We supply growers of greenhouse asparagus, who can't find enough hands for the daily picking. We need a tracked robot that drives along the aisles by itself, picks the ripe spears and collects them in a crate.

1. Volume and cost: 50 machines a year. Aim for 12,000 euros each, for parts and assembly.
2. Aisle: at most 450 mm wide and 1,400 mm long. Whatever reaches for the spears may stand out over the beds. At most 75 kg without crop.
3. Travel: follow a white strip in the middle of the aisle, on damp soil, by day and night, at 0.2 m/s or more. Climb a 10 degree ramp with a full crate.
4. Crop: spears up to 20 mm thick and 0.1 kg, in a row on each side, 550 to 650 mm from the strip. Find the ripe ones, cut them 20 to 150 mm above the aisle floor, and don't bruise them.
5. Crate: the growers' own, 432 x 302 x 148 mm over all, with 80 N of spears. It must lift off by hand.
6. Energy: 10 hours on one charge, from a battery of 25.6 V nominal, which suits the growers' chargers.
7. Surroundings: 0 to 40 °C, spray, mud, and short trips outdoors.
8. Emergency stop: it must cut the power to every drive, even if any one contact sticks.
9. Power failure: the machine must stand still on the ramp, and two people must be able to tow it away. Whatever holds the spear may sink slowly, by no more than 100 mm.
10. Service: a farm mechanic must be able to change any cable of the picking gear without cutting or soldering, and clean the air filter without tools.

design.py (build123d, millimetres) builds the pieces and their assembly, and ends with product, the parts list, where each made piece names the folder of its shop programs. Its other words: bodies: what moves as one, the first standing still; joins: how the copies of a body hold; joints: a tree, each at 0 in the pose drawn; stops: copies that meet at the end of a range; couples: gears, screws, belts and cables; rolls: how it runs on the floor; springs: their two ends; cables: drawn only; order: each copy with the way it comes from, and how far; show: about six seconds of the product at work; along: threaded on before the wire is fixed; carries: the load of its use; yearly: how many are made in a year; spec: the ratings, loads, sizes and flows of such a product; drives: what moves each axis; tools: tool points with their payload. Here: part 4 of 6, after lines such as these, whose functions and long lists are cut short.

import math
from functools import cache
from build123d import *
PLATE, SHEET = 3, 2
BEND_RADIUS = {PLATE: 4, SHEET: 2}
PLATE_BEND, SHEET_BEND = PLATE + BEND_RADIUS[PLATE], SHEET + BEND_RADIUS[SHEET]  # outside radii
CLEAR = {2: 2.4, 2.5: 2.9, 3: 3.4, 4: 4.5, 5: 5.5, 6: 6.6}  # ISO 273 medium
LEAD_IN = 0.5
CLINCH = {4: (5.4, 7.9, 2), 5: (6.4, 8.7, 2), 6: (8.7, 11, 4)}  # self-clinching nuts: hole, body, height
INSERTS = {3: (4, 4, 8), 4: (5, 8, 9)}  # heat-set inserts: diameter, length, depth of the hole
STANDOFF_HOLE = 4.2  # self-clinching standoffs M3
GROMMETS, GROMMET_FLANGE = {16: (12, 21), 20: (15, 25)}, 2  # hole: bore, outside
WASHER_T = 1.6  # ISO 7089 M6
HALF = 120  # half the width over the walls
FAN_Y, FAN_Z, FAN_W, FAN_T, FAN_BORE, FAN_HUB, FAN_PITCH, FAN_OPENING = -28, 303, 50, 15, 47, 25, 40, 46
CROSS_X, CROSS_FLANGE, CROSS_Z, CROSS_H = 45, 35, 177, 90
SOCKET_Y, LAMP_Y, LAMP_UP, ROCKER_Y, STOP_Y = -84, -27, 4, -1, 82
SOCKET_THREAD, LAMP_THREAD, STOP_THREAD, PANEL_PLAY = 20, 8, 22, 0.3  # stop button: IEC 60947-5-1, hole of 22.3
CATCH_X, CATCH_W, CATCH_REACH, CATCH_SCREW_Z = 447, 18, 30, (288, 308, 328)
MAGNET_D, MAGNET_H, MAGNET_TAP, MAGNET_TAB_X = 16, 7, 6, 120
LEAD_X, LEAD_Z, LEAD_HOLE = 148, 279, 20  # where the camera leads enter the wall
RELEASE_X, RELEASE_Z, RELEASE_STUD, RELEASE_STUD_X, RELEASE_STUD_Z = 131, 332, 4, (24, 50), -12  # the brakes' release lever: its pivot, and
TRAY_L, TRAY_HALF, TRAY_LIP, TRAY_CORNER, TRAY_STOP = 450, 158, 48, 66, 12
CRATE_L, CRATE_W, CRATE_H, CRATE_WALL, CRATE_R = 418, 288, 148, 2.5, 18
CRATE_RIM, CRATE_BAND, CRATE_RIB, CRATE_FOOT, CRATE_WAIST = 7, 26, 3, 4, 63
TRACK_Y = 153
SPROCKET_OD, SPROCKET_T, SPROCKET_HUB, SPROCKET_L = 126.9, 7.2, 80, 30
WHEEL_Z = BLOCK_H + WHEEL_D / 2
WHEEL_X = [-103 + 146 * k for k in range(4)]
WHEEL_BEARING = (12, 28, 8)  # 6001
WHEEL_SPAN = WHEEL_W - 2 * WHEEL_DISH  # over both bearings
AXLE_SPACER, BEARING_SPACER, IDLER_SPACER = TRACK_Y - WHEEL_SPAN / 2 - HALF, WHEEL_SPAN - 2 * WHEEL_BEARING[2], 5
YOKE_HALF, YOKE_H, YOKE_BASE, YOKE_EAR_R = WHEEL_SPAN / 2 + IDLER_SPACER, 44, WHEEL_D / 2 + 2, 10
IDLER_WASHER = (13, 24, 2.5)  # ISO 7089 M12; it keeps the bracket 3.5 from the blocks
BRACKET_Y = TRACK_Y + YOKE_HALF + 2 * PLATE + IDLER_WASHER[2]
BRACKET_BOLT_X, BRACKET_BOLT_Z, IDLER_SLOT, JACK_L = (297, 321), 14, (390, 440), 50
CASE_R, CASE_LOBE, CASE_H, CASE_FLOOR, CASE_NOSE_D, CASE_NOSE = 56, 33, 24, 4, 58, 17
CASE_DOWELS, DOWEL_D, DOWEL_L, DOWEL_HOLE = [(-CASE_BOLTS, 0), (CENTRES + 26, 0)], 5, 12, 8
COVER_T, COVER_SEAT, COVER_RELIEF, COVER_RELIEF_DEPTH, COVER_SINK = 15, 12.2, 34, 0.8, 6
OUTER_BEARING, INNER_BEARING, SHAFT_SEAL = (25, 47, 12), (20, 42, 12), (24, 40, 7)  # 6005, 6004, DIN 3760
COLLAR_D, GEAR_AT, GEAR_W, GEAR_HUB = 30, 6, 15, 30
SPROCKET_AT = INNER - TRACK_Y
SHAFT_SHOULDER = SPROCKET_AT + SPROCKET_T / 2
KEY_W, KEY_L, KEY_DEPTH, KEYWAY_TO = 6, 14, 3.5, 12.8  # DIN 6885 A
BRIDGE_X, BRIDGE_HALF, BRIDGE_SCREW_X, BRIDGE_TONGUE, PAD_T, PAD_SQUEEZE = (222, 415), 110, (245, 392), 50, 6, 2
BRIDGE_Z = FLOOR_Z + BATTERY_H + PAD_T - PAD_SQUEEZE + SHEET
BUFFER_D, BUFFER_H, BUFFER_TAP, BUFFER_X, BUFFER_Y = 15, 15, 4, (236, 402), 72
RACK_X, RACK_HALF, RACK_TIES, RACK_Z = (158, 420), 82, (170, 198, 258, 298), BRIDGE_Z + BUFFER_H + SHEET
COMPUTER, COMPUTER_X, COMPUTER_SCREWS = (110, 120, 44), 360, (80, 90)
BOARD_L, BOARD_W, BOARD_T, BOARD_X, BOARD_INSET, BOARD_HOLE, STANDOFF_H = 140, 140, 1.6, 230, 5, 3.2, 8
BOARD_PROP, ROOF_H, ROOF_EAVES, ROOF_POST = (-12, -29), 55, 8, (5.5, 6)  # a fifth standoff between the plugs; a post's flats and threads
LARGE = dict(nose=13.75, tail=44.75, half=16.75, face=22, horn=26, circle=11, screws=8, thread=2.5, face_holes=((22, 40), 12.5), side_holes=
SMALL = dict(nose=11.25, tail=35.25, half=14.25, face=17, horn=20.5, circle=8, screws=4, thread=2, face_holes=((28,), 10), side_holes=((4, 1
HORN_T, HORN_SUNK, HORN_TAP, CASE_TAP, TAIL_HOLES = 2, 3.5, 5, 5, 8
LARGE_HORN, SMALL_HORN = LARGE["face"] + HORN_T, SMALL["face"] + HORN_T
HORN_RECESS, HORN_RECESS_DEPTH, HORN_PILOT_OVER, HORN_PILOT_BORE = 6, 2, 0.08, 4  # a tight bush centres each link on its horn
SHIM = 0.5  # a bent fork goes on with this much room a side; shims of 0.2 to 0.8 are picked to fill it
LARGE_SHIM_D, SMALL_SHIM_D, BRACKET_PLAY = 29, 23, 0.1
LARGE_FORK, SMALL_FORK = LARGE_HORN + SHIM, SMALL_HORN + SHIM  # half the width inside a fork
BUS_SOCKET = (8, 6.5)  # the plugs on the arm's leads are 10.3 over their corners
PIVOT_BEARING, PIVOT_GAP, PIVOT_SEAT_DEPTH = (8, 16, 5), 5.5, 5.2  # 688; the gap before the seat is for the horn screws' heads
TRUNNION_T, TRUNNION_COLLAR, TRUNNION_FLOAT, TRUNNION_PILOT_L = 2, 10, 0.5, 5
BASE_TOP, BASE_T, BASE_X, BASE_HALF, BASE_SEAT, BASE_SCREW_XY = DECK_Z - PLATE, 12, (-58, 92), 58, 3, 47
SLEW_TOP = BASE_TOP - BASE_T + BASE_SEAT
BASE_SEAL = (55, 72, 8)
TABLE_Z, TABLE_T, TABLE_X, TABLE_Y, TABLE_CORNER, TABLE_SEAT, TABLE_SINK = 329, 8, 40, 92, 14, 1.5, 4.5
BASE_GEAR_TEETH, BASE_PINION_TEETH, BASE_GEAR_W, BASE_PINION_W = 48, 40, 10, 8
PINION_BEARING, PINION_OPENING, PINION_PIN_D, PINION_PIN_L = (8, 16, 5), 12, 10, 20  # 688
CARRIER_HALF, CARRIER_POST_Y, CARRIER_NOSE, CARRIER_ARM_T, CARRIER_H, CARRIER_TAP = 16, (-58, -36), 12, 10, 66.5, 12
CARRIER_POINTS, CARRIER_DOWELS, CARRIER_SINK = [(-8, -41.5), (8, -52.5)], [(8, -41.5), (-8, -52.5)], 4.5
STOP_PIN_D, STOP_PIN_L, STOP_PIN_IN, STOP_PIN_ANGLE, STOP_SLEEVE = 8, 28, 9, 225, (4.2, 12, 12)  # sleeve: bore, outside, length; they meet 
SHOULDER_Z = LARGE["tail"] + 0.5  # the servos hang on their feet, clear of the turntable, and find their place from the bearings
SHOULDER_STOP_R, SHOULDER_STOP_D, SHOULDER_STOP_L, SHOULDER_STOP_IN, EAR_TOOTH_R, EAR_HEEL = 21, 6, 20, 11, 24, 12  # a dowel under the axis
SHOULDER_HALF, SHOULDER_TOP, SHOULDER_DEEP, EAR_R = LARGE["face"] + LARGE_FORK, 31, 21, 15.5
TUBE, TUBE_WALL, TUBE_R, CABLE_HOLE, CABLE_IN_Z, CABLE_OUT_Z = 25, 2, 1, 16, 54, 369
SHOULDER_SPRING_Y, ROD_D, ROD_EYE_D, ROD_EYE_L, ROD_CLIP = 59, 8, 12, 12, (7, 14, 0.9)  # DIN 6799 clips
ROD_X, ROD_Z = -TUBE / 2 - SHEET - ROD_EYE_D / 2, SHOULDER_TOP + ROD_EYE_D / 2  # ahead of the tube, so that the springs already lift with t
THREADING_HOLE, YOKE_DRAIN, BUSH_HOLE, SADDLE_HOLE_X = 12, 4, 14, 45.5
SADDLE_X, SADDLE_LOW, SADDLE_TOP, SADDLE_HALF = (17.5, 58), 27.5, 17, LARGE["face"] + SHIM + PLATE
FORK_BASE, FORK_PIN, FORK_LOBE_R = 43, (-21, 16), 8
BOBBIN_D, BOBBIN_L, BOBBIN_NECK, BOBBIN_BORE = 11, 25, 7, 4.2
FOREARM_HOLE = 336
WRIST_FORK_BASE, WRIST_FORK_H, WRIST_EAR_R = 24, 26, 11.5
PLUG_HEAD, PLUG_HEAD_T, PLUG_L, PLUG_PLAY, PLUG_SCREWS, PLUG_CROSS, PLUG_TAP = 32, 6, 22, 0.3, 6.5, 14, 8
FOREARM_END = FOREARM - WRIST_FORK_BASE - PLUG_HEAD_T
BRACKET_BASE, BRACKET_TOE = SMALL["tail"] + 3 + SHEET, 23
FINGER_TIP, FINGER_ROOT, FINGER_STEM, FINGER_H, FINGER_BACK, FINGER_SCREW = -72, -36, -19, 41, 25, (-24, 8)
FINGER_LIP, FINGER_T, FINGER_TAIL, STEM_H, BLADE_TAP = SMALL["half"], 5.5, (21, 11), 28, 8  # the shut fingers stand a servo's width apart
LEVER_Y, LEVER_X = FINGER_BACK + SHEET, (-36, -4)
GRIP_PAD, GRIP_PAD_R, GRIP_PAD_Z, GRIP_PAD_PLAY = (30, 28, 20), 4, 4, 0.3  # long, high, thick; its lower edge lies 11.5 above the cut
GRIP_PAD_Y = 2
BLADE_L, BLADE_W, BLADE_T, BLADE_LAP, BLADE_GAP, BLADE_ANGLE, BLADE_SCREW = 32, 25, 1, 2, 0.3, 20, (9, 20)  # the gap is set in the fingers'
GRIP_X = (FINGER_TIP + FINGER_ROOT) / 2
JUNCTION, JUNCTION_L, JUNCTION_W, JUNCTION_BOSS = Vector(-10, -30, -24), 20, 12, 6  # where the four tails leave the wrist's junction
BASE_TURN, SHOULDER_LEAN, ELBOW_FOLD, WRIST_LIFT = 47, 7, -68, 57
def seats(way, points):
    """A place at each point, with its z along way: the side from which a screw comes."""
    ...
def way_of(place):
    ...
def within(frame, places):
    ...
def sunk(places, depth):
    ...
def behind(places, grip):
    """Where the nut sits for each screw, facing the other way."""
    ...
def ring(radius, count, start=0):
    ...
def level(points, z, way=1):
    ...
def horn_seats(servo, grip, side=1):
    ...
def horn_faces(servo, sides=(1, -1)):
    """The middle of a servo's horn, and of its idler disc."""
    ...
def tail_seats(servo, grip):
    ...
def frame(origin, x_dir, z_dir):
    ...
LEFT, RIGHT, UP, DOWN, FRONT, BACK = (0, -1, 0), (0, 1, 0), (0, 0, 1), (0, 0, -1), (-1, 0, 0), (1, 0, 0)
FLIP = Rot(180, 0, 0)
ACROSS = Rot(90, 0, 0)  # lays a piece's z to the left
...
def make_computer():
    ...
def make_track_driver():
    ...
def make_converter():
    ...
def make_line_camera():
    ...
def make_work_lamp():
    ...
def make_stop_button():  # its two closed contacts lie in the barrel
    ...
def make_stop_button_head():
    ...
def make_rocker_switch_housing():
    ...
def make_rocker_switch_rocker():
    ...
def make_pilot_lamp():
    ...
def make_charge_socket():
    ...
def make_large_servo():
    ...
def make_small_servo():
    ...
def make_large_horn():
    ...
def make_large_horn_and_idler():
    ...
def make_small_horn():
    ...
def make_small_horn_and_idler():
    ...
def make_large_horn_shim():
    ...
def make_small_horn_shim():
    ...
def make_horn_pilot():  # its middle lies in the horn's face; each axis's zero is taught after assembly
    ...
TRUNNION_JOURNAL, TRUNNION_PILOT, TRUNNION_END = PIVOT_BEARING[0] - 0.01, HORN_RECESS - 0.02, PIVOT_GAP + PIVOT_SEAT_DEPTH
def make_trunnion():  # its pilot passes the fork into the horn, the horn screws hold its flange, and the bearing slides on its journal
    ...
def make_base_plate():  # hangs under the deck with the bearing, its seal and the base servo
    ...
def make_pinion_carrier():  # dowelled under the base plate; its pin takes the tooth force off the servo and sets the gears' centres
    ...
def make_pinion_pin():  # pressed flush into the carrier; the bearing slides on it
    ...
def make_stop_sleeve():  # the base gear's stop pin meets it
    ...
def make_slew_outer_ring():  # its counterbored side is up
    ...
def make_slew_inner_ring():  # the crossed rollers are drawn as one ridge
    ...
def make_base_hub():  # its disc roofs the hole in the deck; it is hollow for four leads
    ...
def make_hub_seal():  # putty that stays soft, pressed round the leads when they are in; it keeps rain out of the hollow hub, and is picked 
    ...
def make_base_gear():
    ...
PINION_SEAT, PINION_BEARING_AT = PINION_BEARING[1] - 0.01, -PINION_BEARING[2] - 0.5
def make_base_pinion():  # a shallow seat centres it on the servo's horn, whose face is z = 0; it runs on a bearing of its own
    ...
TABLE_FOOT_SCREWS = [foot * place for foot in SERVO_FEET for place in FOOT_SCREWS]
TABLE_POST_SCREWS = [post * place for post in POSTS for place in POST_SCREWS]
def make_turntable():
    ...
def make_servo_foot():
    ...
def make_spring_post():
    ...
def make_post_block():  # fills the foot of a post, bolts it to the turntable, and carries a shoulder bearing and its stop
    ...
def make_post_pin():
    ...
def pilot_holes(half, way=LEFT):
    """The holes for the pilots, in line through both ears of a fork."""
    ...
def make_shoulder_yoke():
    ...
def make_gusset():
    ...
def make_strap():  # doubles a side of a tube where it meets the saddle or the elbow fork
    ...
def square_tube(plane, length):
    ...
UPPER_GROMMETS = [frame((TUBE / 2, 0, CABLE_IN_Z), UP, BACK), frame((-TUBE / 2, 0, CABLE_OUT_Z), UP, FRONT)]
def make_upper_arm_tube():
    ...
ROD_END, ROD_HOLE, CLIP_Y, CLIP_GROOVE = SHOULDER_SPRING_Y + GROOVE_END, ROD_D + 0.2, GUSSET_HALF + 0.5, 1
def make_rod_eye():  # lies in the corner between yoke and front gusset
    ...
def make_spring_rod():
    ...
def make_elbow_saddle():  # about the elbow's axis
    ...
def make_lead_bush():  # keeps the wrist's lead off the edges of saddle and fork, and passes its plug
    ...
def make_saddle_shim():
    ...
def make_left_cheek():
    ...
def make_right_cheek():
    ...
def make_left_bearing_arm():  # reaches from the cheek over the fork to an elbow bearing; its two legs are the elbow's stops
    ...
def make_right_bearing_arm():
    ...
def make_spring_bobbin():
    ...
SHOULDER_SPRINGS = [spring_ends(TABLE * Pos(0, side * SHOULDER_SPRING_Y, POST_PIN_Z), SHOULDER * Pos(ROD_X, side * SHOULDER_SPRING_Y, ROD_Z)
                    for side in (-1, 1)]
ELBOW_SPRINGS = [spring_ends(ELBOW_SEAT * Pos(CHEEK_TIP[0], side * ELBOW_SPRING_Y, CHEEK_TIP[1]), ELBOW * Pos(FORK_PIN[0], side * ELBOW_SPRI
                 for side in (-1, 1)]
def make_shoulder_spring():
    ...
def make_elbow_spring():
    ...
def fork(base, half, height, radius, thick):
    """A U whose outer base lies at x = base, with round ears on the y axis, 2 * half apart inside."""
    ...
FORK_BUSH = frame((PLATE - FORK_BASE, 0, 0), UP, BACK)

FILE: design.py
def make_elbow_fork():
    x, z = FORK_PIN
    with BuildPart() as elbow:
        fork(-FORK_BASE, LARGE_FORK, 2 * EAR_R + 4, EAR_R, PLATE)
        for y in (-LARGE_FORK, LARGE_FORK + PLATE):  # a lobe for each spring's bobbin
            ear(Plane((x, y, z), BACK, LEFT), (-1.5 * FORK_LOBE_R, -5), (-x, -5), FORK_LOBE_R, PLATE)
        holes(ELBOW_HORN_SCREWS, CLEAR[2.5], TRUNNION_T + PLATE)
        holes(FORK_BOBBINS, CLINCH[4][0], PLATE)
        holes([FORK_BUSH], BUSH_HOLE, PLATE)
    return elbow.part


FOREARM_GROMMET = Pos(-FOREARM_HOLE, 0, TUBE / 2)


def make_forearm_tube():
    with BuildPart() as tube:
        square_tube(Plane.YZ.offset(-FOREARM_END), FOREARM_END - FORK_BASE)
        holes([FOREARM_GROMMET], CABLE_HOLE, TUBE_WALL)
        holes(PLUG_CROSS_SCREWS, CLEAR[4], TUBE_WALL)
    return tube.part


PLUG_W = TUBE - 2 * TUBE_WALL - PLUG_PLAY
PLUG_CROSS_HOLE = seats(LEFT, [(0, -PLUG_W / 2, PLUG_CROSS)])


def make_wrist_plug():  # its shoulder lies on z = 0
    with BuildPart() as plug:
        block(-PLUG_W / 2, PLUG_W / 2, -PLUG_W / 2, PLUG_W / 2, 0, PLUG_L, 2)
        chamfer(plug.edges().group_by(Axis.Z)[-1], LEAD_IN)
        block(-PLUG_HEAD / 2, PLUG_HEAD / 2, -PLUG_HEAD / 2, PLUG_HEAD / 2, -PLUG_HEAD_T, 0, 3)
        holes(level(PLUG_POINTS, -PLUG_HEAD_T, -1), 3, PLUG_TAP)
        holes(PLUG_CROSS_HOLE, 4, PLUG_W)
    return plug.part


# ================================================================ wrist and hand
def make_wrist_fork():
    with BuildPart() as wrist:
        fork(WRIST_FORK_BASE, SMALL_FORK, WRIST_FORK_H, WRIST_EAR_R, SHEET)
        holes(within(PITCH_SERVO, SMALL_HORN_SCREWS), CLEAR[2], SHEET)
        holes(WRIST_FORK_SCREWS, CLEAR[3], SHEET)
    return wrist.part


@cache
def make_servo_bracket():  # clasps a small servo's tail, and goes on a horn or on another servo's tail
    out = SMALL["face"] + BRACKET_PLAY + SHEET
    with BuildPart() as bracket:
        plate(side_plane(SMALL["half"]), folded([(BRACKET_TOE, -out), (BRACKET_BASE, -out), (BRACKET_BASE, out), (BRACKET_TOE, out)], SHEET), 2 * SMALL["half"])
        holes(BRACKET_CASE_SCREWS + tail_seats(SMALL, BRACKET_BASE - SMALL["tail"]), CLEAR[2.5], SHEET)
        holes(seats(BACK, [(BRACKET_BASE, y, z) for y, z in ring(SMALL["circle"], SMALL["screws"])]), CLEAR[2], SHEET)
        holes(seats(BACK, [(BRACKET_BASE, 0, 0)]), HORN_RECESS, SHEET)
    return bracket.part


def make_wrist_junction():  # the wrist's lead plugs into it; its tab goes under one of the bracket's screws
    screw, half = PITCH_SERVO * JUNCTION_SCREW[0], JUNCTION_W / 2
    x, y, z = screw.position
    with BuildPart() as junction:
        plate(Plane.YZ.offset(JUNCTION.X), box(JUNCTION.Y - half, JUNCTION.Y + half, JUNCTION.Z - half, JUNCTION.Z + half, 1), JUNCTION_L)
        ear(Plane((x, y + SHEET, z), BACK, LEFT), (JUNCTION.X - x, JUNCTION.Z - z), (JUNCTION.X + half - x, JUNCTION.Z + half - 1 - z), 4, SHEET)
        with Locations(screw):
            Cylinder(3, JUNCTION_BOSS, align=UNDER_TOP)
        holes([screw], CLEAR[2.5], JUNCTION_BOSS)
        sockets([JUNCTION_SOCKET], *BUS_SOCKET)
    return junction.part


def make_jaw_lever():
    half, root = SMALL_FORK - BEND_RADIUS[SHEET], SHEET_BEND - LEVER_Y
    with BuildPart() as lever:
        block(*LEVER_X, -LEVER_Y, SHEET - LEVER_Y, -half, half)
        for side in (-1, 1):
            flange((LEVER_X[0] + 8, SHEET - LEVER_Y, side * half), (LEVER_X[1], SHEET - LEVER_Y, side * half), (0, 0, side), RIGHT, SHEET)
            ear(Plane.XY.offset(side * SMALL_FORK - SHEET * (side < 0)), (LEVER_X[0] + 8, root), (LEVER_X[1], root), WRIST_EAR_R, SHEET)
        holes(SMALL_HORN_SCREWS, CLEAR[2], SHEET)
        pilot_holes(SMALL_FORK + SHEET, UP)
        holes(MOVING_FINGER_SCREWS, CLEAR[3], SHEET)
    return lever.part


PAD_BACK = GRIP_PAD_Y + GRIP_PAD[2]
PAD_POCKET = box(*[middle + side * (size / 2 + GRIP_PAD_PLAY) for middle, size in zip((GRIP_X, GRIP_PAD_Z), GRIP_PAD) for side in (-1, 1)], GRIP_PAD_R + GRIP_PAD_PLAY)
MOVING_FINGER_BOTTOM = -FINGER_H / 2 - BLADE_T - BLADE_GAP
FIXED_BLADE_HOLES = level([(GRIP_X + x, y) for x, y in BLADE_POINTS], -FINGER_H / 2, -1)


def make_moving_finger():
    with BuildPart() as finger:
        plate(side_plane(-FINGER_LIP), [(FINGER_TIP, MOVING_FINGER_BOTTOM, 2), (FINGER_ROOT, MOVING_FINGER_BOTTOM), (FINGER_ROOT, -STEM_H / 2, 2), (FINGER_STEM, -STEM_H / 2),
                                        (FINGER_STEM, STEM_H / 2), (FINGER_ROOT, STEM_H / 2, 2), (FINGER_ROOT, FINGER_H / 2), (FINGER_TIP, FINGER_H / 2, 2)], FINGER_BACK - FINGER_LIP)
        plate(side_plane(0), PAD_POCKET, PAD_BACK, Mode.SUBTRACT)
        insert_holes(level([(GRIP_X + x, -y) for x, y in BLADE_POINTS], MOVING_FINGER_BOTTOM, -1), 3)
        insert_holes(sunk(MOVING_FINGER_SCREWS, SHEET), 3)
    return finger.part


def make_fixed_finger():  # the shear's anvil, and so of metal
    half = [(*FINGER_TAIL, 3), (FINGER_ROOT + 2, FINGER_H / 2, 10), (FINGER_TIP, FINGER_H / 2, 2)]
    with BuildPart() as finger:
        plate(side_plane(FINGER_BACK), half + [(x, -z, radius) for x, z, radius in half[::-1]], FINGER_BACK - FINGER_LIP)
        block(FINGER_ROOT, FINGER_TAIL[0], FINGER_LIP + FINGER_T, FINGER_BACK, -FINGER_H, FINGER_H, mode=Mode.SUBTRACT)
        plate(side_plane(PAD_BACK), PAD_POCKET, PAD_BACK, Mode.SUBTRACT)
        holes(FIXED_FINGER_SCREWS, CLEAR[2.5], FINGER_T)
        holes(FIXED_BLADE_HOLES, 3, BLADE_TAP)
    return finger.part


@cache
def make_grip_pad():  # soft polyurethane foam, 15 kPa at 40%: it holds the spear with under 10 N while the blades close through it
    with BuildPart() as pad:
        block(-GRIP_PAD[0] / 2, GRIP_PAD[0] / 2, -GRIP_PAD[1] / 2, GRIP_PAD[1] / 2, 0, GRIP_PAD[2], GRIP_PAD_R)
    return pad.part


BLADE_BEVEL = BLADE_T / math.tan(math.radians(BLADE_ANGLE))


@cache
def make_blade():  # the two blades shear past each other on their flat faces, z = 0
    with BuildPart() as blade:
        plate(Plane.YZ.offset(-BLADE_L / 2), [(-BLADE_LAP, 0), (BLADE_W, 0), (BLADE_W, BLADE_T), (BLADE_BEVEL - BLADE_LAP, BLADE_T)], BLADE_L)
        holes(level(BLADE_POINTS, BLADE_T), CLEAR[3], BLADE_T)
    return blade.part


# ================================================================ standard parts
HEADS = {"ISO4762": {2: (3.8, 2), 2.5: (4.5, 2.5), 3: (5.5, 3), 4: (7, 4), 5: (8.5, 5), 6: (10, 6)},
         "ISO7380": {2.5: (4.7, 1.3), 3: (5.7, 1.65), 4: (7.6, 2.2), 5: (9.5, 2.75), 6: (10.5, 3.3), 8: (14, 4.4)}}
HEX_KEY = {2: 1.5, 2.5: 2, 3: 2.5, 4: 3, 5: 4, 6: 5, 8: 5}
PITCHES = {2: 0.4, 2.5: 0.45, 3: 0.5, 4: 0.7, 5: 0.8, 6: 1, 8: 1.25}


def hexagon(across, z0, z1, mode=Mode.ADD):
    with BuildSketch(Plane.XY.offset(z0)) as section:
        RegularPolygon(across / 2, 6, major_radius=False)
    extrude(section.sketch, z1 - z0, mode=mode)


def screw_size(size):
    return [float(number) for number in size.rpartition("M")[2].split("x")]


@cache
def make_screw(size):
    standard, (d, length) = size.split()[0], screw_size(size)
    with BuildPart() as screw:
        turned([(0, 0), (d, 0), (d, d / 8 - length), (0.75 * d, -length), (0, -length)])
        if standard == "ISO4026":
            hexagon(d / 2, -d / 2, 0, Mode.SUBTRACT)
        elif standard == "ISO4017":
            hexagon(10, 0, 4)
        elif standard == "DIN6921":
            rod(14.2, 0, 1.5)
            hexagon(10, 1.5, 6.6)
        else:
            head, high = HEADS[standard][d]
            crown = [(head, 0.9 * high), (0.9 * head, high)] if standard == "ISO4762" else [(head, 0.15 * high), (0.8 * head, 0.6 * high), (0.5 * head, high)]
            turned([(0, 0), (head, 0), *crown, (0, high)])
            hexagon(HEX_KEY[d] * (1 if standard == "ISO4762" else 0.8), 0.45 * high, high, Mode.SUBTRACT)
    return screw.part


@cache
def make_sleeve(bore, outside, z0, z1):
    """A washer, ring, insert, standoff or dowel."""
    with BuildPart() as sleeve:
        rod(outside, z0, z1)
        if bore:
            rod(bore, z0, z1, Mode.SUBTRACT)
    return sleeve.part


def make_nut(d, across, high):
    with BuildPart() as nut:
        hexagon(across, 0, high)
        rod(d, 0, high, Mode.SUBTRACT)
    return nut.part


@cache
def make_clinch_nut(d):
    shank, body, high = CLINCH[d]
    with BuildPart() as nut:
        turned([(d, -0.9), (shank, -0.9), (shank, 0), (body, 0), (body, high), (d, high)])
    return nut.part


def make_insert(d):
    outside, length, _ = INSERTS[d]
    return make_sleeve(d, outside, -length, 0)


def make_stud(d, length):
    with BuildPart() as stud:
        turned([(0, 0), (d, 0), (d, length - d / 10), (0.8 * d, length), (0, length)])
    return stud.part


ROOF_POST_NECK = 1.5 * PITCHES[3]


def make_roof_post():
    across, thread = ROOF_POST
    with BuildPart() as post:
        rod(1.18 * across, 0, ROOF_H)
        chamfer(post.edges().filter_by(GeomType.CIRCLE), 0.08 * across)
        with BuildSketch():
            RegularPolygon(across / 2, 6, major_radius=False, rotation=30)
        extrude(amount=ROOF_H, mode=Mode.INTERSECT)
        rod(3, ROOF_H - thread, ROOF_H, Mode.SUBTRACT)
        rod(3 - 1.3 * PITCHES[3], -ROOF_POST_NECK, 0)
        rod(3, -thread, -ROOF_POST_NECK)
        chamfer(post.edges().group_by(Axis.Z)[0], 0.6 * PITCHES[3])
    return post.part


def make_lock_nut(d, across, body, high):
    with BuildPart() as nut:
        hexagon(across, 0, body)
        turned([(0, body), (0.94 * across, body), (0.8 * across, high), (0, high)])
        rod(d, 0, high, Mode.SUBTRACT)
    return nut.part


def race(bearing):
    return bearing[0] + 0.32 * (bearing[1] - bearing[0])


def make_inner_ring(bearing):
    return make_sleeve(bearing[0], race(bearing), 0, bearing[2])


@cache
def make_outer_ring(bearing):  # one solid with the balls and both seals
    bore, (_, outside, width) = race(bearing) + 0.1, bearing
    land = outside - 0.25 * (outside - bearing[0])
    with BuildPart() as outer:
        turned([(bore, 0.3), (land, 0.3), (land, 0), (outside, 0), (outside, width), (land, width), (land, width - 0.3), (bore, width - 0.3)])
    return outer.part


@cache
def make_lip_seal(seal):
    bore, outside, width = seal
    with BuildPart() as lip:
        turned([(outside, 0), (outside, width), (outside - 3, width), (outside - 3, 1.5), (bore + 5, 1.5), (bore + 4, width - 2), (bore, width - 3), (bore + 2, 0)])
    return lip.part


@cache
def make_grommet(hole, panel):
    bore, outside = GROMMETS[hole]
    with BuildPart() as grommet:
        rod(outside, 0, GROMMET_FLANGE)
        rod(outside, -panel - GROMMET_FLANGE, -panel)
        fillet(grommet.edges().filter_by(GeomType.CIRCLE), 0.4 * GROMMET_FLANGE)
        rod(hole, -panel, 0)
        rod(bore, -panel - GROMMET_FLANGE, GROMMET_FLANGE, Mode.SUBTRACT)
        fillet(grommet.edges().filter_by(GeomType.CIRCLE).filter_by(lambda e: abs(e.radius - bore / 2) < 0.01), 0.2 * GROMMET_FLANGE)
    return grommet.part


def make_key():
    with BuildPart() as key:
        with BuildSketch():
            SlotOverall(KEY_L, KEY_W)
        extrude(amount=KEY_W)
    return key.part


def make_e_clip():
    bore, outside, thick = ROD_CLIP
    with BuildPart() as clip:
        turned([(bore, 0), (outside, 0), (outside, thick), (bore, thick)])
        block(-outside, 0, -0.42 * bore, 0.42 * bore, 0, thick, mode=Mode.SUBTRACT)
    return clip.part


def tapped_puck(d, high, mouths, depth):
    with BuildPart() as puck:
        rod(d, 0, high)
        holes(mouths, 4, depth)
    return puck.part


BUFFER_MOUTHS, MAGNET_MOUTH = level([(0, 0)], BUFFER_H) + level([(0, 0)], 0, -1), level([(0, 0)], 0, -1)


def make_buffer():
    return tapped_puck(BUFFER_D, BUFFER_H, BUFFER_MOUTHS, BUFFER_TAP)


def make_pot_magnet():
    return tapped_puck(MAGNET_D, MAGNET_H, MAGNET_MOUTH, MAGNET_TAP)


# ================================================================ where the standard parts go
SIDES = ("left", "right")
WHEEL_BODIES = [f"{side} road wheel {k}" for side in SIDES for k in range(1, len(WHEEL_X) + 1)] + [f"{side} idler" for side in SIDES]
WHEEL_BEARINGS = [Pos(0, 0, -WHEEL_SPAN / 2), FLIP * Pos(0, 0, -WHEEL_SPAN / 2)]  # inboard, outboard
SHOULDER_SEAT = TABLE * Pos(0, 0, SHOULDER_Z)
ROD = SHOULDER * Pos(ROD_X, 0, ROD_Z) * ACROSS
HUB = Pos(0, 0, SLEW_TOP) * Rot(0, 0, BASE_TURN)
SMALL_SERVOS = [WRIST * PITCH_SERVO, YAW * YAW_SERVO, ROLL * ROLL_SERVO, HAND * GRIP_SERVO]
PITCH, SWIVEL, TWIST, GRIP = SMALL_SERVOS
PADS = [HAND * Pos(GRIP_X, 0, GRIP_PAD_Z) * Rot(turn, 0, 0) * Pos(0, 0, GRIP_PAD_Y) for turn in (90, -90)]
BASE_PINION = BASE_HORN * Pos(0, 0, LARGE_HORN) * FLIP
SPRINGS = [frame(upper, way_of(ROD).cross(lower - upper), lower - upper) for upper, lower in SHOULDER_SPRINGS + ELBOW_SPRINGS]
BLADE_SCREWS = [within(HAND * BLADES[0], level(BLADE_POINTS, BLADE_T)), within(HAND * BLADES[1], level(BLADE_POINTS, 0, -1))]


def on(body, places, *frames):
    """The places as copies on a body, in each of the frames."""
    return [(body, at * place) for at in frames or [Pos()] for place in places]


def half_of(places, k):
    """The places on the left (k = 0) or on the right."""
    return places[k * len(places) // 2:(k + 1) * len(places) // 2]


def on_sides(body, places, frames):
    return [copy for side, at in zip(SIDES, frames) for copy in on(f"{side} {body}", places, at)]


SCREWS = {  # name: size, copies
    "Floor screw, thread lock": ("ISO7380 M5x12", on("hull", FLOOR_SCREWS)),
    "Nose screw, thread lock": ("ISO7380 M4x8", on("hull", NOSE_SCREWS + NOSE_FOOT_SCREWS)),
    "Deck screw, thread lock": ("ISO7380 M4x8", on("hull", DECK_SCREWS)),
    "Wall bolt, thread lock": ("ISO4017 M6x12", on("hull", WALL_BOLTS)),
    "Panel screw, thread lock": ("ISO7380 M4x8", on("hull", PANEL_SCREWS + PANEL_FOOT_SCREWS)),
    "Catch screw, thread lock": ("ISO7380 M3x8", on("hull", CATCH_SCREWS)),
    "Magnet screw, thread lock": ("ISO7380 M4x8", on("hull", MAGNET_SCREWS)),
    "Guard screw, thread lock": ("ISO7380 M5x8", on("hull", GUARD_SCREWS)),
    "Bracket bolt, thread lock": ("ISO4017 M6x20", on("hull", BRACKET_BOLTS)),
    "Guide screw, thread lock": ("ISO7380 M5x12", on("hull", GUIDE_SCREWS)),
    "Jack screw": (f"ISO4762 M6x{JACK_L}", on("hull", JACK_SCREWS)),
    "Axle bolt, thread lock": ("DIN6921 M6x16", on("hull", sunk(ROAD_WHEELS, -WHEEL_SPAN / 2) + sunk(IDLERS, TRACK_Y - BRACKET_Y))),
    "Case screw, thread lock": ("ISO7380 M6x40", on("hull", CASE_SCREWS)),
    "Tray arm screw, thread lock": ("ISO7380 M6x40", on("hull", TRAY_ARM_SCREWS)),
    "Motor screw, thread lock": ("ISO4762 M5x16", on("hull", level(MOTOR_POINTS, CASE_H + COVER_SINK, -1), *DRIVES)),
    "Pinion screw, thread lock": ("ISO4026 M4x6", on_sides("pinion", PINION_SCREW, PINIONS)),
    "Sprocket screw, thread lock": ("ISO7380 M8x16", on_sides("sprocket", level([(0, 0)], SHAFT_SHOULDER - SPROCKET_L - 2, -1), SHAFTS)),
    "Bearer bolt, thread lock": ("ISO4017 M6x16", on("hull", BEARER_BOLTS, *within(TRAY, BEARERS))),
    "Tray screw, thread lock": ("ISO7380 M5x8", on("hull", BEARER_SCREWS, *within(TRAY, BEARERS))),
    "Shelf bolt, thread lock": ("ISO4017 M6x12", on("hull", SHELF_BOLTS)),
    "Holder screw, thread lock": ("ISO7380 M4x10", on("hull", HOLDER_FOOT_SCREWS, *HOLDERS)),
    "Camera screw": ("ISO7380 M3x8", on("hull", CAMERA_BACK_SCREWS, *HOLDERS)),
    "Bridge screw, thread lock": ("ISO7380 M5x10", on("hull", BRIDGE_SCREWS)),
    "Buffer screw, thread lock": ("ISO7380 M4x5", on("hull", behind(BUFFERS, SHEET) + RACK_SCREWS)),
    "Computer screw, thread lock": ("ISO7380 M4x8", on("hull", COMPUTER_SEATS)),
    "Board screw": ("ISO7380 M3x6", on("hull", level([BOARD_PROP], BOARD_T), BOARD) + on("hull", level(BOARD_POINTS, SHEET), ROOF)),
    "Fan screw, thread lock": ("ISO7380 M4x20", on("hull", FAN_SCREWS, FAN)),
    "Filter box screw, thread lock": ("ISO7380 M4x8", on("hull", FILTER_SCREWS)),
    "Module screw, thread lock": ("ISO7380 M3x6", on("hull", MODULE_SCREWS)),
    "Pod screw, thread lock": ("ISO7380 M3x8", on("hull", POD_SEATS)),
    "Base screw, thread lock": ("ISO7380 M5x12", on("hull", BASE_SCREWS)),
    "Slew screw, thread lock": ("ISO4762 M4x18", on("hull", SLEW_SCREWS[len(STOP_SLEEVES):])),
    "Stop sleeve screw, thread lock": ("ISO4762 M4x35", on("hull", sunk(STOP_SLEEVES, -STOP_SLEEVE[2]))),
    "Carrier screw, thread lock": ("ISO4762 M4x16", on("hull", CARRIER_SCREWS)),
    "Base servo screw, thread lock": ("ISO4762 M2.5x12", on("hull", BASE_SERVO_SCREWS)),
    "Base pinion screw, thread lock": ("ISO4762 M2.5x10", on("base pinion", horn_seats(LARGE, BASE_PINION_W - 1), BASE_HORN)),
    "Base gear screw, thread lock": ("ISO4762 M4x55", on("turntable", level(BASE_GEAR_POINTS, 0, -1), BASE_GEAR)),
    "Turntable screw, thread lock": ("ISO4762 M4x30", on("turntable", level(TABLE_POINTS, -TABLE_SINK), TABLE)),
    "Foot screw, thread lock": ("ISO4762 M4x8", on("turntable", TABLE_FOOT_SCREWS, TABLE)),
    "Shoulder servo screw, thread lock": ("ISO4762 M2.5x6", on("turntable", FOOT_SERVO_SCREWS, *within(TABLE, SERVO_FEET))),
    "Post block screw, thread lock": ("ISO4762 M5x40", on("turntable", TABLE_POST_SCREWS, TABLE)),
    "Post screw, thread lock": ("ISO7380 M4x10", on("turntable", POST_SIDE_SCREWS + POST_WEB_SCREWS, *within(TABLE, POSTS))),
    "Post pin screw, thread lock": ("ISO7380 M5x12", on("turntable", POST_PIN_SCREW, *within(TABLE, POSTS))),
    "Shoulder horn screw, thread lock": ("ISO4762 M2.5x10", on("upper arm", SHOULDER_HORN_SCREWS, SHOULDER)),
    "Elbow servo screw, thread lock": ("ISO4762 M2.5x16", on("upper arm", BEARING_ARM_SCREWS, ELBOW_SEAT)),
    "Elbow horn screw, thread lock": ("ISO4762 M2.5x10", on("forearm", ELBOW_HORN_SCREWS, ELBOW)),
    "Bobbin screw, thread lock": ("ISO4762 M4x30", on("upper arm", sunk(CHEEK_BOBBINS, -BOBBIN_L), ELBOW_SEAT) + on("forearm", sunk(FORK_BOBBINS, -BOBBIN_L), ELBOW)),
    "Plug screw, thread lock": ("ISO7380 M4x8", on("forearm", PLUG_CROSS_SCREWS, ELBOW)),
    "Wrist fork screw, thread lock": ("ISO4762 M3x8", on("forearm", WRIST_FORK_SCREWS, WRIST_SEAT)),
    "Small horn screw, thread lock": ("ISO4762 M2x6", on("forearm", SMALL_HORN_SCREWS, WRIST_SEAT * PITCH_SERVO) + on("wrist yaw", horn_seats(SMALL, SHEET), SWIVEL)
                                      + on("hand", horn_seats(SMALL, SHEET), TWIST) + on("jaw", SMALL_HORN_SCREWS, GRIP)),
    "Small servo screw, thread lock": ("ISO4762 M2.5x6", on("wrist", tail_seats(SMALL, SHEET), SWIVEL) + on("wrist", BRACKET_CASE_SCREWS[:1] + BRACKET_CASE_SCREWS[2:], PITCH)
                                       + on("wrist yaw", BRACKET_CASE_SCREWS, TWIST) + on("hand", BRACKET_CASE_SCREWS, GRIP)),
    "Junction screw, thread lock": ("ISO4762 M2.5x12", on("wrist", JUNCTION_SCREW, PITCH)),
    "Fixed finger screw, thread lock": ("ISO4762 M2.5x10", on("hand", FIXED_FINGER_SCREWS, GRIP)),
    "Moving finger screw, thread lock": ("ISO7380 M3x6", on("jaw", MOVING_FINGER_SCREWS, HAND)),
    "Blade screw, thread lock": ("ISO7380 M3x6", on("jaw", BLADE_SCREWS[0]) + on("hand", BLADE_SCREWS[1])),
}
WASHED = ("Wall bolt, thread lock", "Bracket bolt, thread lock", "Bearer bolt, thread lock", "Shelf bolt, thread lock")

WALL_NUTS = [(4, NOSE_SCREWS, 2 * PLATE), (4, DECK_SCREWS, 2 * PLATE), (5, GUARD_SCREWS, SHEET + PLATE), (5, BRIDGE_SCREWS, SHEET + 2 * PLATE),
             (5, GUIDE_SCREWS, 3 * PLATE), (6, BRACKET_BOLTS, WASHER_T + 4 * PLATE), (6, SHELF_BOLTS, WASHER_T + 2 * PLATE)]
CLINCHED = [  # the sheet piece and its body, the thread, the screws, and how much they clamp
    ("Floor-1", "hull", 5, FLOOR_SCREWS, 3 * PLATE),
    ("Floor-1", "hull", 4, NOSE_FOOT_SCREWS, 2 * PLATE),
    *[(f"{side.title()} wall-1", "hull", d, half_of(screws, k), grip) for k, side in enumerate(SIDES) for d, screws, grip in WALL_NUTS],
    ("Cross member-1", "hull", 6, [bolt for bolt in WALL_BOLTS if bolt.position.X < CROSS_X], WASHER_T + 2 * PLATE),
    ("Rear bulkhead-1", "hull", 6, [bolt for bolt in WALL_BOLTS if bolt.position.X > CROSS_X], WASHER_T + 2 * PLATE),
    ("Rear bulkhead-1", "hull", 4, PANEL_FOOT_SCREWS, SHEET + PLATE),
    *[(panel, "hull", 4, half_of(PANEL_SCREWS, k), PLATE + SHEET) for k, panel in enumerate(("Rear panel-1", "Stop panel-1"))],
    *[(f"Idler bracket-{k + 1}", "hull", 6, half_of(JACK_NUTS, k), PLATE) for k in range(2)],
    *[(f"Tray bearer-{k}", "hull", d, within(TRAY * bearer, screws), grip) for k, bearer in enumerate(BEARERS, 1)
      for d, screws, grip in ((5, BEARER_SCREWS, SHEET + PLATE), (6, BEARER_BOLTS, WASHER_T + SHEET + 2 * PLATE))],
    *[(f"{side.title()} cheek-1", "upper arm", 4, within(ELBOW_SEAT, half_of(CHEEK_BOBBINS, k)), SHEET) for k, side in enumerate(SIDES)],
    ("Elbow fork-1", "forearm", 4, within(ELBOW, FORK_BOBBINS), PLATE),
]
CLINCH_NUTS = {d: [(host, body, place) for host, body, thread, screws, grip in CLINCHED if thread == d for place in behind(screws, grip)] for d in CLINCH}
LARGE_FORKED = on("upper arm", horn_faces(LARGE, (1,)), *within(SHOULDER, SHOULDER_SERVOS)) + on("forearm", horn_faces(LARGE), ELBOW * ACROSS)
TRUNNIONS = [(body, place * Pos(0, 0, SHIM + PLATE)) for body, place in LARGE_FORKED]
PIVOT_BEARINGS = [(body, place * Pos(0, 0, TRUNNION_END) * FLIP) for body, place in TRUNNIONS]
FITTINGS = {  # name: what is bought, copies
    "Washer": ("ISO7089 M6", [(body, place * Pos(0, 0, -WASHER_T)) for name in WASHED for body, place in SCREWS[name][1]]),
    **{f"Clinch nut M{d}": (f"CLINCH M{d}", [(body, place) for _, body, place in nuts]) for d, nuts in CLINCH_NUTS.items()},
    "Shelf stud": ("STUD M6x16", on("hull", behind(SHELF_STUDS, 0))),
    "Shelf nut": ("ISO10511 M6", on("hull", behind(SHELF_STUDS, 2 * PLATE))),
    "Holder insert": ("INSERT M4x8", on("hull", sunk(HOLDER_FOOT_SCREWS, PLATE), *HOLDERS)),
    "Fan insert": ("INSERT M4x8", on("hull", sunk(FAN_SCREWS, FAN_T), FAN)),
    "Release stud": (f"STUD M{RELEASE_STUD}x12", on("hull", RELEASE_STUDS, RELEASE)),
    "Release nut": (f"ISO10511 M{RELEASE_STUD}", on("hull", sunk(RELEASE_STUDS, -2 * PLATE), RELEASE)),
    "Idler washer": ("ISO7089 M12", on("hull", sunk(IDLERS, -YOKE_HALF - PLATE))),
    "Jack nut": ("ISO4032 M6", on("hull", JACK_NUTS)),
    "Insert": ("INSERT M3x4", on("jaw", sunk(MOVING_FINGER_SCREWS, SHEET), HAND) + on("jaw", sunk(BLADE_SCREWS[0], BLADE_T))),
    "Standoff": (f"STANDOFF M3x{STANDOFF_H}", on("hull", level([*BOARD_POINTS, BOARD_PROP], -STANDOFF_H), BOARD)),
    "Roof post": (f"male-female hexagon standoff M3 x {ROOF_H} + 6, 5.5 across flats, brass", on("hull", level(BOARD_POINTS, BOARD_T), BOARD)),
    "Dowel": (f"ISO2338 {DOWEL_D}x{DOWEL_L}", on("hull", level(CASE_DOWELS, CASE_H - DOWEL_L / 2), *DRIVES) + on("hull", level(CARRIER_DOWELS, -DOWEL_L / 2), CARRIER)),
    "Stop pin": (f"ISO2338 {STOP_PIN_D}x{STOP_PIN_L}", on("turntable", sunk([STOP_PIN_HOLE], STOP_PIN_IN), BASE_GEAR)),
    "Shoulder stop pin": (f"ISO2338 {SHOULDER_STOP_D}x{SHOULDER_STOP_L}", on("turntable", sunk([POST_STOP_HOLE], SHOULDER_STOP_IN), *within(TABLE, POSTS))),
    "Key": (f"parallel key DIN6885 A 6 x 6 x {KEY_L}", on_sides("sprocket", KEYS, SHAFTS)),
    "Sprocket washer": ("large washer ISO7093 M8", on_sides("sprocket", level([(0, 0)], SHAFT_SHOULDER - SPROCKET_L, -1), SHAFTS)),
    "Rod clip": ("DIN6799 7", on("upper arm", [Pos(0, 0, CLIP_Y), FLIP * Pos(0, 0, CLIP_Y)], ROD)),
    # All ball bearings are greased for life and have two lip seals (2RS)
    "Wheel bearing inner ring": ("BEARING 6001", on("hull", WHEEL_BEARINGS, *WHEELS)),
    "Wheel bearing outer ring": ("BEARING 6001", [copy for body, wheel in zip(WHEEL_BODIES, WHEELS) for copy in on(body, WHEEL_BEARINGS, wheel)]),
    "Outer shaft bearing inner ring": ("BEARING 6005", on_sides("sprocket", [Pos(0, 0, OUTER_BEARING_AT)], SHAFTS)),
    "Outer shaft bearing outer ring": ("BEARING 6005", on("hull", [Pos(0, 0, OUTER_BEARING_AT)], *DRIVES)),
    "Inner shaft bearing inner ring": ("BEARING 6004", on_sides("sprocket", [Pos(0, 0, CASE_H)], SHAFTS)),
    "Inner shaft bearing outer ring": ("BEARING 6004", on("hull", [Pos(0, 0, CASE_H)], *DRIVES)),
    "Pinion bearing inner ring": ("BEARING 688", on("hull", [Pos(0, 0, PINION_BEARING_AT)], BASE_PINION)),
    "Pinion bearing outer ring": ("BEARING 688", on("base pinion", [Pos(0, 0, PINION_BEARING_AT)], BASE_PINION)),
    "Pivot bearing inner ring": ("BEARING 688", PIVOT_BEARINGS),
    "Pivot bearing outer ring": ("BEARING 688", [({"upper arm": "turntable", "forearm": "upper arm"}[body], place) for body, place in PIVOT_BEARINGS]),
}
SMALL_FORKED = on("forearm", horn_faces(SMALL), WRIST_SEAT * PITCH_SERVO) + on("jaw", horn_faces(SMALL), GRIP)
SMALL_PIECES = {  # made in the shop, and placed like the standard parts
    "Large horn shim": (None, LARGE_FORKED),
    "Small horn shim": (None, SMALL_FORKED),
    "Saddle shim": (None, on("upper arm", sunk(horn_faces(LARGE), HORN_T), ELBOW_SEAT * ACROSS)),
    "Trunnion": (None, TRUNNIONS),
    "Horn pilot": (None, SMALL_FORKED + on("wrist yaw", horn_faces(SMALL, (1,)), SWIVEL) + on("hand", horn_faces(SMALL, (1,)), TWIST)),
    "Stop sleeve": (None, on("hull", STOP_SLEEVES)),
    "Bolt pad": (None, on("hull", [frame(place.position, BACK, way_of(place)) for place in sunk(BEARER_BOLTS, WASHER_T + SHEET)], *within(TRAY, BEARERS))),
}
STANDARD = SCREWS | FITTINGS | SMALL_PIECES


def fitted(name, shape=None):
    """All copies of a standard part in their places."""
    size, copies = STANDARD[name]
    shape = shape or make_screw(size)
    return [place * shape for _, place in copies]


if __name__ == "__main__":
    track, sprocket, bearer, catch = make_track(), make_sprocket(), make_tray_bearer(), make_lid_catch()
    buffer, magnet = make_buffer(), make_pot_magnet()
    assembly = Compound(children=[
        Pos() * make_left_wall(),  # Left wall-1
        Pos() * make_right_wall(),  # Right wall-1
        Pos() * make_floor(),  # Floor-1
        Pos() * make_cross_member(),  # Cross member-1
        Pos() * make_edge_trim(),  # Edge trim-1
        Pos() * make_rear_bulkhead(),  # Rear bulkhead-1
        Pos() * make_nose_cover(),  # Nose cover-1
        Pos() * make_deck(),  # Deck-1
        Pos() * make_deck_seal(),  # Deck seal-1
        *[place * make_filter_mat() for place in FILTER_MATS],  # Filter mat
        Pos() * make_filter_box(),  # Filter box-1
        INLET_FILTER * make_inlet_mat(),  # Inlet mat-1
        Pos() * make_lid(),  # Lid-1
        *[Pos(CATCH_X, 0, 0) * Rot(0, 0, turn) * catch for turn in (0, 180)],  # Lid catch
        *[place * Pos(0, 0, -PLATE) * FLIP * magnet for place in MAGNET_SCREWS],  # Pot magnet
        Pos() * make_rear_panel(),  # Rear panel-1
        Pos() * make_stop_panel(),  # Stop panel-1
        Pos() * make_panel_seal(),  # Panel seal-1
        Pos() * make_tail_seal(),  # Tail seal-1
        Pos() * make_left_rail(),  # Left rail-1
        Pos() * make_right_rail(),  # Right rail-1
        Pos() * make_left_tray_arm(),  # Left tray arm-1
        Pos() * make_right_tray_arm(),  # Right tray arm-1
        *[TRAY * place * bearer for place in BEARERS],  # Tray bearer
        TRAY * make_tray(),  # Tray-1
        TRAY * Pos(-TRAY_STOP - SHEET - CRATE_RIB - CRATE_L / 2, 0, SHEET) * make_crate(),  # Crate-1
        *[Pos(0, side * TRACK_Y, 0) * ACROSS * track for side in (-1, 1)],  # Track
        *[shaft * Pos(0, 0, SPROCKET_AT) * sprocket for shaft in SHAFTS],  # Sprocket
        *[place * make_wheel() for place in WHEELS],  # Wheel
        *[Pos(x, 0, WHEEL_Z) * ACROSS * make_axle() for x in WHEEL_X],  # Axle
        *[place * make_axle_spacer() for place in sunk(ROAD_WHEELS, TRACK_Y - HALF)],  # Axle spacer
        *[place * make_bearing_spacer() for place in sunk(WHEELS, BEARING_SPACER / 2)],  # Bearing spacer
        *[idler * Pos(0, 0, z) * make_idler_spacer() for idler in IDLERS for z in (-YOKE_HALF, WHEEL_SPAN / 2)],  # Idler spacer
        *[place * Rot(0, 0, 90) * make_idler_axle() for place in sunk(IDLERS, YOKE_HALF + 2 * PLATE)],  # Idler axle
        *[Pos(idler.position) * make_idler_yoke() for idler in IDLERS],  # Idler yoke
        *[place * make_idler_plate() for place in TENSIONERS],  # Idler plate
        *[place * make_idler_guide() for place in TENSIONERS],  # Idler guide
        *[place * make_idler_bracket() for place in TENSIONERS],  # Idler bracket
        Pos() * make_left_guard(),  # Left guard-1
        Pos() * make_right_guard(),  # Right guard-1
        *[drive * make_gear_case() for drive in DRIVES],  # Gear case
        *[drive * Pos(0, 0, CASE_H) * make_gear_cover() for drive in DRIVES],  # Gear cover
        *[drive * Pos(0, 0, -CASE_NOSE) * make_lip_seal(SHAFT_SEAL) for drive in DRIVES],  # Shaft seal
        *[shaft * make_sprocket_shaft() for shaft in SHAFTS],  # Sprocket shaft
        *[shaft * Pos(0, 0, GEAR_AT) * make_drive_gear() for shaft in SHAFTS],  # Drive gear
        *[place * make_drive_pinion() for place in PINIONS],  # Drive pinion
        *[place * make_track_motor() for place in MOTORS],  # Track motor
        *[place * make_track_motor_shaft() for place in PINIONS],  # Track motor shaft
        RELEASE * make_release_housing(),  # Brake release-1
        RELEASE * make_release_lever(),  # Brake release lever-1
        Pos() * make_left_camera_shelf(),  # Left camera shelf-1
        Pos() * make_right_camera_shelf(),  # Right camera shelf-1
        *[place * make_camera_holder() for place in HOLDERS],  # Camera holder
        *[holder * place * make_camera() for holder in HOLDERS for place in CAMERAS],  # Depth camera
        *[place * make_antenna() for place in ANTENNAS],  # Antenna
        *[place * make_grommet(LEAD_HOLE, PLATE) for place in HULL_GROMMETS],  # Hull grommet
        Pos() * make_battery(),  # Battery-1
        Pos() * make_battery_bridge(),  # Battery bridge-1
        Pos(0, 0, BRIDGE_Z - SHEET - PAD_T) * make_battery_pad(),  # Battery pad-1
        *[place * buffer for place in BUFFERS],  # Buffer
        Pos() * make_electronics_plate(),  # Electronics plate-1
        Pos(COMPUTER_X, 0, RACK_Z) * make_computer(),  # Vision computer-1
        BOARD * make_control_board(),  # Control board-1
        ROOF * make_board_roof(),  # Board roof-1
        FAN * make_fan(),  # Fan-1
        *[place * make_track_driver() for place in DRIVERS],  # Track driver
        *[place * make_converter() for place in CONVERTERS],  # Converter
        PODS[0] * make_line_camera(),  # Line camera-1
        PODS[1] * make_work_lamp(),  # Work lamp-1
        PANEL * Pos(STOP_Y, 0, 0) * make_stop_button(),  # Stop button-1
        PANEL * Pos(STOP_Y, 0, 0) * make_stop_button_head(),  # Stop button head-1
        PANEL * Pos(STOP_Y, 0, -SHEET) * FLIP * make_nut(STOP_THREAD, 27, 6),  # Stop nut-1
        PANEL * Pos(ROCKER_Y, 0, 0) * Rot(0, 0, -90) * make_rocker_switch_housing(),  # Main switch-1
        PANEL * Pos(ROCKER_Y, 0, 0) * Rot(0, 0, -90) * make_rocker_switch_rocker(),  # Main switch rocker-1
        LAMP * make_pilot_lamp(),  # Pilot lamp-1
        LAMP * Pos(0, 0, -SHEET) * FLIP * make_nut(LAMP_THREAD, 11, 2),  # Lamp nut-1
        PANEL * Pos(SOCKET_Y, 0, 0) * make_charge_socket(),  # Charge socket-1
        PANEL * Pos(SOCKET_Y, 0, -SHEET) * FLIP * make_nut(SOCKET_THREAD, 24, 3),  # Socket nut-1
        Pos() * make_base_plate(),  # Base plate-1
        Pos(0, 0, BASE_TOP) * FLIP * make_lip_seal(BASE_SEAL),  # Base seal-1
        Pos(0, 0, SLEW_TOP) * FLIP * make_slew_outer_ring(),  # Slew bearing outer ring-1
        HUB * FLIP * make_slew_inner_ring(),  # Slew bearing inner ring-1
        BASE_SERVO * make_large_servo(),  # Large servo-1
        BASE_HORN * make_large_horn(),  # Large servo horn-1
        BASE_PINION * make_base_pinion(),  # Base pinion-1
        CARRIER * make_pinion_carrier(),  # Pinion carrier-1
        CARRIER * Pos(0, 0, -CARRIER_H) * make_pinion_pin(),  # Pinion pin-1
        BASE_GEAR * make_base_gear(),  # Base gear-1
        HUB * make_base_hub(),  # Base hub-1
        TABLE * make_hub_seal(),  # Hub seal-1
        TABLE * make_turntable(),  # Turntable-1
        *[SHOULDER_SEAT * place * make_large_servo() for place in SHOULDER_SERVOS],  # Large servo
        *[SHOULDER * place * make_large_horn() for place in SHOULDER_SERVOS],  # Large servo horn
        *[TABLE * place * make_servo_foot() for place in SERVO_FEET],  # Servo foot
        *[TABLE * place * make_spring_post() for place in POSTS],  # Spring post
        *[TABLE * place * make_post_block() for place in POSTS],  # Post block
        *[TABLE * place * behind(POST_PIN_SCREW, PLATE)[0] * make_post_pin() for place in POSTS],  # Post pin
        SHOULDER * make_shoulder_yoke(),  # Shoulder yoke-1
        *[SHOULDER * Rot(0, 0, turn) * make_gusset() for turn in (0, 180)],  # Gusset
        SHOULDER * make_upper_arm_tube(),  # Upper arm tube-1
        *[place * make_strap() for place in STRAPS],  # Strap
        *[ROD * Pos(0, 0, z) * make_rod_eye() for z in (CLIP_Y - ROD_EYE_L, -CLIP_Y)],  # Rod eye
        ROD * make_spring_rod(),  # Spring rod-1
        *[place * make_shoulder_spring() for place in SPRINGS[:2]],  # Shoulder spring
        ELBOW_SEAT * make_elbow_saddle(),  # Elbow saddle-1
        ELBOW_SEAT * ACROSS * make_large_servo(),  # Large servo-4
        ELBOW * ACROSS * make_large_horn_and_idler(),  # Elbow servo output-1
        ELBOW_SEAT * make_left_cheek(),  # Left cheek-1
        ELBOW_SEAT * make_right_cheek(),  # Right cheek-1
        ELBOW_SEAT * make_left_bearing_arm(),  # Left bearing arm-1
        ELBOW_SEAT * make_right_bearing_arm(),  # Right bearing arm-1
        *[place * make_spring_bobbin() for place in within(ELBOW_SEAT, CHEEK_BOBBINS) + within(ELBOW, FORK_BOBBINS)],  # Spring bobbin
        *[place * make_elbow_spring() for place in SPRINGS[2:]],  # Elbow spring
        ELBOW * make_elbow_fork(),  # Elbow fork-1
        ELBOW * make_forearm_tube(),  # Forearm tube-1
        *[place * make_grommet(CABLE_HOLE, TUBE_WALL) for place in (ELBOW * FOREARM_GROMMET, SHOULDER * UPPER_GROMMETS[1])],  # Tube grommet
        SHOULDER * UPPER_GROMMETS[0] * make_grommet(CABLE_HOLE, TUBE_WALL),  # Root grommet-1
        ELBOW * FORK_BUSH * make_lead_bush(),  # Fork bush-1
        ELBOW_SEAT * Pos(SADDLE_HOLE_X, 0, PLATE - SADDLE_LOW) * make_lead_bush(),  # Saddle bush-1
        ELBOW * PLUG * make_wrist_plug(),  # Wrist plug-1
        WRIST_SEAT * make_wrist_fork(),  # Wrist fork-1
        *[place * make_small_servo() for place in SMALL_SERVOS],  # Small servo
        *[place * make_small_horn_and_idler() for place in (WRIST_SEAT * PITCH_SERVO, GRIP)],  # Small servo output
        *[place * make_small_horn() for place in (SWIVEL, TWIST)],  # Small servo horn
        *[place * make_servo_bracket() for place in (PITCH, TWIST, GRIP)],  # Servo bracket
        WRIST * make_wrist_junction(),  # Wrist junction-1
        HAND * make_jaw_lever(),  # Jaw lever-1
        HAND * make_moving_finger(),  # Moving finger-1
        HAND * make_fixed_finger(),  # Fixed finger-1
        *[place * make_grip_pad() for place in PADS],  # Grip pad
        *[HAND * place * make_blade() for place in BLADES],  # Blade
        *fitted("Large horn shim", make_large_horn_shim()),  # Large horn shim
        *fitted("Small horn shim", make_small_horn_shim()),  # Small horn shim
        *fitted("Saddle shim", make_saddle_shim()),  # Saddle shim
        *fitted("Trunnion", make_trunnion()),  # Trunnion
        *fitted("Horn pilot", make_horn_pilot()),  # Horn pilot
        *fitted("Stop sleeve", make_stop_sleeve()),  # Stop sleeve
        *fitted("Bolt pad", make_bolt_pad()),  # Bolt pad
        *fitted("Floor screw, thread lock"),  # Floor screw, thread lock
        *fitted("Nose screw, thread lock"),  # Nose screw, thread lock
        *fitted("Deck screw, thread lock"),  # Deck screw, thread lock
        *fitted("Wall bolt, thread lock"),  # Wall bolt, thread lock
        *fitted("Panel screw, thread lock"),  # Panel screw, thread lock
        *fitted("Catch screw, thread lock"),  # Catch screw, thread lock
        *fitted("Magnet screw, thread lock"),  # Magnet screw, thread lock
        *fitted("Guard screw, thread lock"),  # Guard screw, thread lock

        *fitted("Bracket bolt, thread lock"),  # Bracket bolt, thread lock
        *fitted("Guide screw, thread lock"),  # Guide screw, thread lock
        *fitted("Jack screw"),  # Jack screw
        *fitted("Axle bolt, thread lock"),  # Axle bolt, thread lock
        *fitted("Case screw, thread lock"),  # Case screw, thread lock
        *fitted("Tray arm screw, thread lock"),  # Tray arm screw, thread lock
        *fitted("Motor screw, thread lock"),  # Motor screw, thread lock
        *fitted("Pinion screw, thread lock"),  # Pinion screw, thread lock
        *fitted("Sprocket screw, thread lock"),  # Sprocket screw, thread lock
        *fitted("Bearer bolt, thread lock"),  # Bearer bolt, thread lock
        *fitted("Tray screw, thread lock"),  # Tray screw, thread lock
        *fitted("Shelf bolt, thread lock"),  # Shelf bolt, thread lock
        *fitted("Holder screw, thread lock"),  # Holder screw, thread lock
        *fitted("Camera screw"),  # Camera screw
        *fitted("Bridge screw, thread lock"),  # Bridge screw, thread lock
        *fitted("Buffer screw, thread lock"),  # Buffer screw, thread lock
        *fitted("Computer screw, thread lock"),  # Computer screw, thread lock
        *fitted("Board screw"),  # Board screw
        *fitted("Fan screw, thread lock"),  # Fan screw, thread lock
        *fitted("Filter box screw, thread lock"),  # Filter box screw, thread lock
        *fitted("Module screw, thread lock"),  # Module screw, thread lock
        *fitted("Pod screw, thread lock"),  # Pod screw, thread lock
        *fitted("Base screw, thread lock"),  # Base screw, thread lock
        *fitted("Slew screw, thread lock"),  # Slew screw, thread lock
        *fitted("Stop sleeve screw, thread lock"),  # Stop sleeve screw, thread lock
        *fitted("Carrier screw, thread lock"),  # Carrier screw, thread lock
        *fitted("Base servo screw, thread lock"),  # Base servo screw, thread lock
        *fitted("Base pinion screw, thread lock"),  # Base pinion screw, thread lock
        *fitted("Base gear screw, thread lock"),  # Base gear screw, thread lock
        *fitted("Turntable screw, thread lock"),  # Turntable screw, thread lock
        *fitted("Foot screw, thread lock"),  # Foot screw, thread lock
        *fitted("Shoulder servo screw, thread lock"),  # Shoulder servo screw, thread lock
        *fitted("Post block screw, thread lock"),  # Post block screw, thread lock
        *fitted("Post screw, thread lock"),  # Post screw, thread lock
        *fitted("Post pin screw, thread lock"),  # Post pin screw, thread lock
        *fitted("Shoulder horn screw, thread lock"),  # Shoulder horn screw, thread lock
        *fitted("Elbow servo screw, thread lock"),  # Elbow servo screw, thread lock
        *fitted("Elbow horn screw, thread lock"),  # Elbow horn screw, thread lock
        *fitted("Bobbin screw, thread lock"),  # Bobbin screw, thread lock
        *fitted("Plug screw, thread lock"),  # Plug screw, thread lock
        *fitted("Wrist fork screw, thread lock"),  # Wrist fork screw, thread lock
        *fitted("Small horn screw, thread lock"),  # Small horn screw, thread lock
        *fitted("Small servo screw, thread lock"),  # Small servo screw, thread lock
        *fitted("Junction screw, thread lock"),  # Junction screw, thread lock
        *fitted("Fixed finger screw, thread lock"),  # Fixed finger screw, thread lock
        *fitted("Moving finger screw, thread lock"),  # Moving finger screw, thread lock
        *fitted("Blade screw, thread lock"),  # Blade screw, thread lock
        *fitted("Washer", make_sleeve(6.4, 12, 0, WASHER_T)),  # Washer
        *fitted("Clinch nut M4", make_clinch_nut(4)),  # Clinch nut M4
        *fitted("Clinch nut M5", make_clinch_nut(5)),  # Clinch nut M5
        *fitted("Clinch nut M6", make_clinch_nut(6)),  # Clinch nut M6
        *fitted("Shelf stud", make_stud(6, 16)),  # Shelf stud
        *fitted("Shelf nut", make_lock_nut(6, 10, 5.2, 7)),  # Shelf nut
        *fitted("Holder insert", make_insert(4)),  # Holder insert
        *fitted("Fan insert", make_insert(4)),  # Fan insert
        *fitted("Release stud", make_stud(RELEASE_STUD, 12)),  # Release stud
        *fitted("Release nut", make_lock_nut(RELEASE_STUD, 7, 3.2, 5)),  # Release nut
        *fitted("Idler washer", make_sleeve(*IDLER_WASHER[:2], 0, IDLER_WASHER[2])),  # Idler washer
        *fitted("Jack nut", make_nut(6, 10, 5.2)),  # Jack nut
        *fitted("Insert", make_insert(3)),  # Insert
        *fitted("Standoff", make_sleeve(3, STANDOFF_HOLE, 0, STANDOFF_H)),  # Standoff
        *fitted("Roof post", make_roof_post()),  # Roof post
        *fitted("Dowel", make_sleeve(0, DOWEL_D, 0, DOWEL_L)),  # Dowel
        *fitted("Stop pin", make_sleeve(0, STOP_PIN_D, 0, STOP_PIN_L)),  # Stop pin
        *fitted("Shoulder stop pin", make_sleeve(0, SHOULDER_STOP_D, 0, SHOULDER_STOP_L)),  # Shoulder stop pin
        *fitted("Key", make_key()),  # Key
        *fitted("Sprocket washer", make_sleeve(8.4, 24, 0, 2)),  # Sprocket washer
        *fitted("Rod clip", make_e_clip()),  # Rod clip
        *fitted("Wheel bearing inner ring", make_inner_ring(WHEEL_BEARING)),  # Wheel bearing inner ring
        *fitted("Wheel bearing outer ring", make_outer_ring(WHEEL_BEARING)),  # Wheel bearing outer ring
        *fitted("Outer shaft bearing inner ring", make_inner_ring(OUTER_BEARING)),  # Outer shaft bearing inner ring
        *fitted("Outer shaft bearing outer ring", make_outer_ring(OUTER_BEARING)),  # Outer shaft bearing outer ring
        *fitted("Inner shaft bearing inner ring", make_inner_ring(INNER_BEARING)),  # Inner shaft bearing inner ring
        *fitted("Inner shaft bearing outer ring", make_outer_ring(INNER_BEARING)),  # Inner shaft bearing outer ring
        *fitted("Pinion bearing inner ring", make_inner_ring(PINION_BEARING)),  # Pinion bearing inner ring
        *fitted("Pinion bearing outer ring", make_outer_ring(PINION_BEARING)),  # Pinion bearing outer ring
        *fitted("Pivot bearing inner ring", make_inner_ring(PIVOT_BEARING)),  # Pivot bearing inner ring
        *fitted("Pivot bearing outer ring", make_outer_ring(PIVOT_BEARING)),  # Pivot bearing outer ring
    ])


# ================================================================ pieces
STEEL, SHEET_ALLOY, BAR_ALLOY, TUBE_ALLOY, STAINLESS = "mild steel S235", "aluminium 5052-H32", "aluminium 6061-T6", "aluminium 6063-T6", "stainless steel 303"
WHITE, BLACK = "#f3f3f1 paint", "#1b1b1d plastic"
LARGE_SERVO = "bus servo 12 V, 10.6 N m stall, 272:1, absolute encoder, 33.5 x 58.5 x 44"
SMALL_SERVO = "bus servo 12 V, 4.1 N m stall, 353:1, absolute encoder, 28.5 x 46.5 x 34"
TRACK_MOTOR = "brushless planetary gear motor 24 V 60 W, 26:1, 4 N m, 115 rpm, with encoder and spring brake 0.3 N m with hand release"
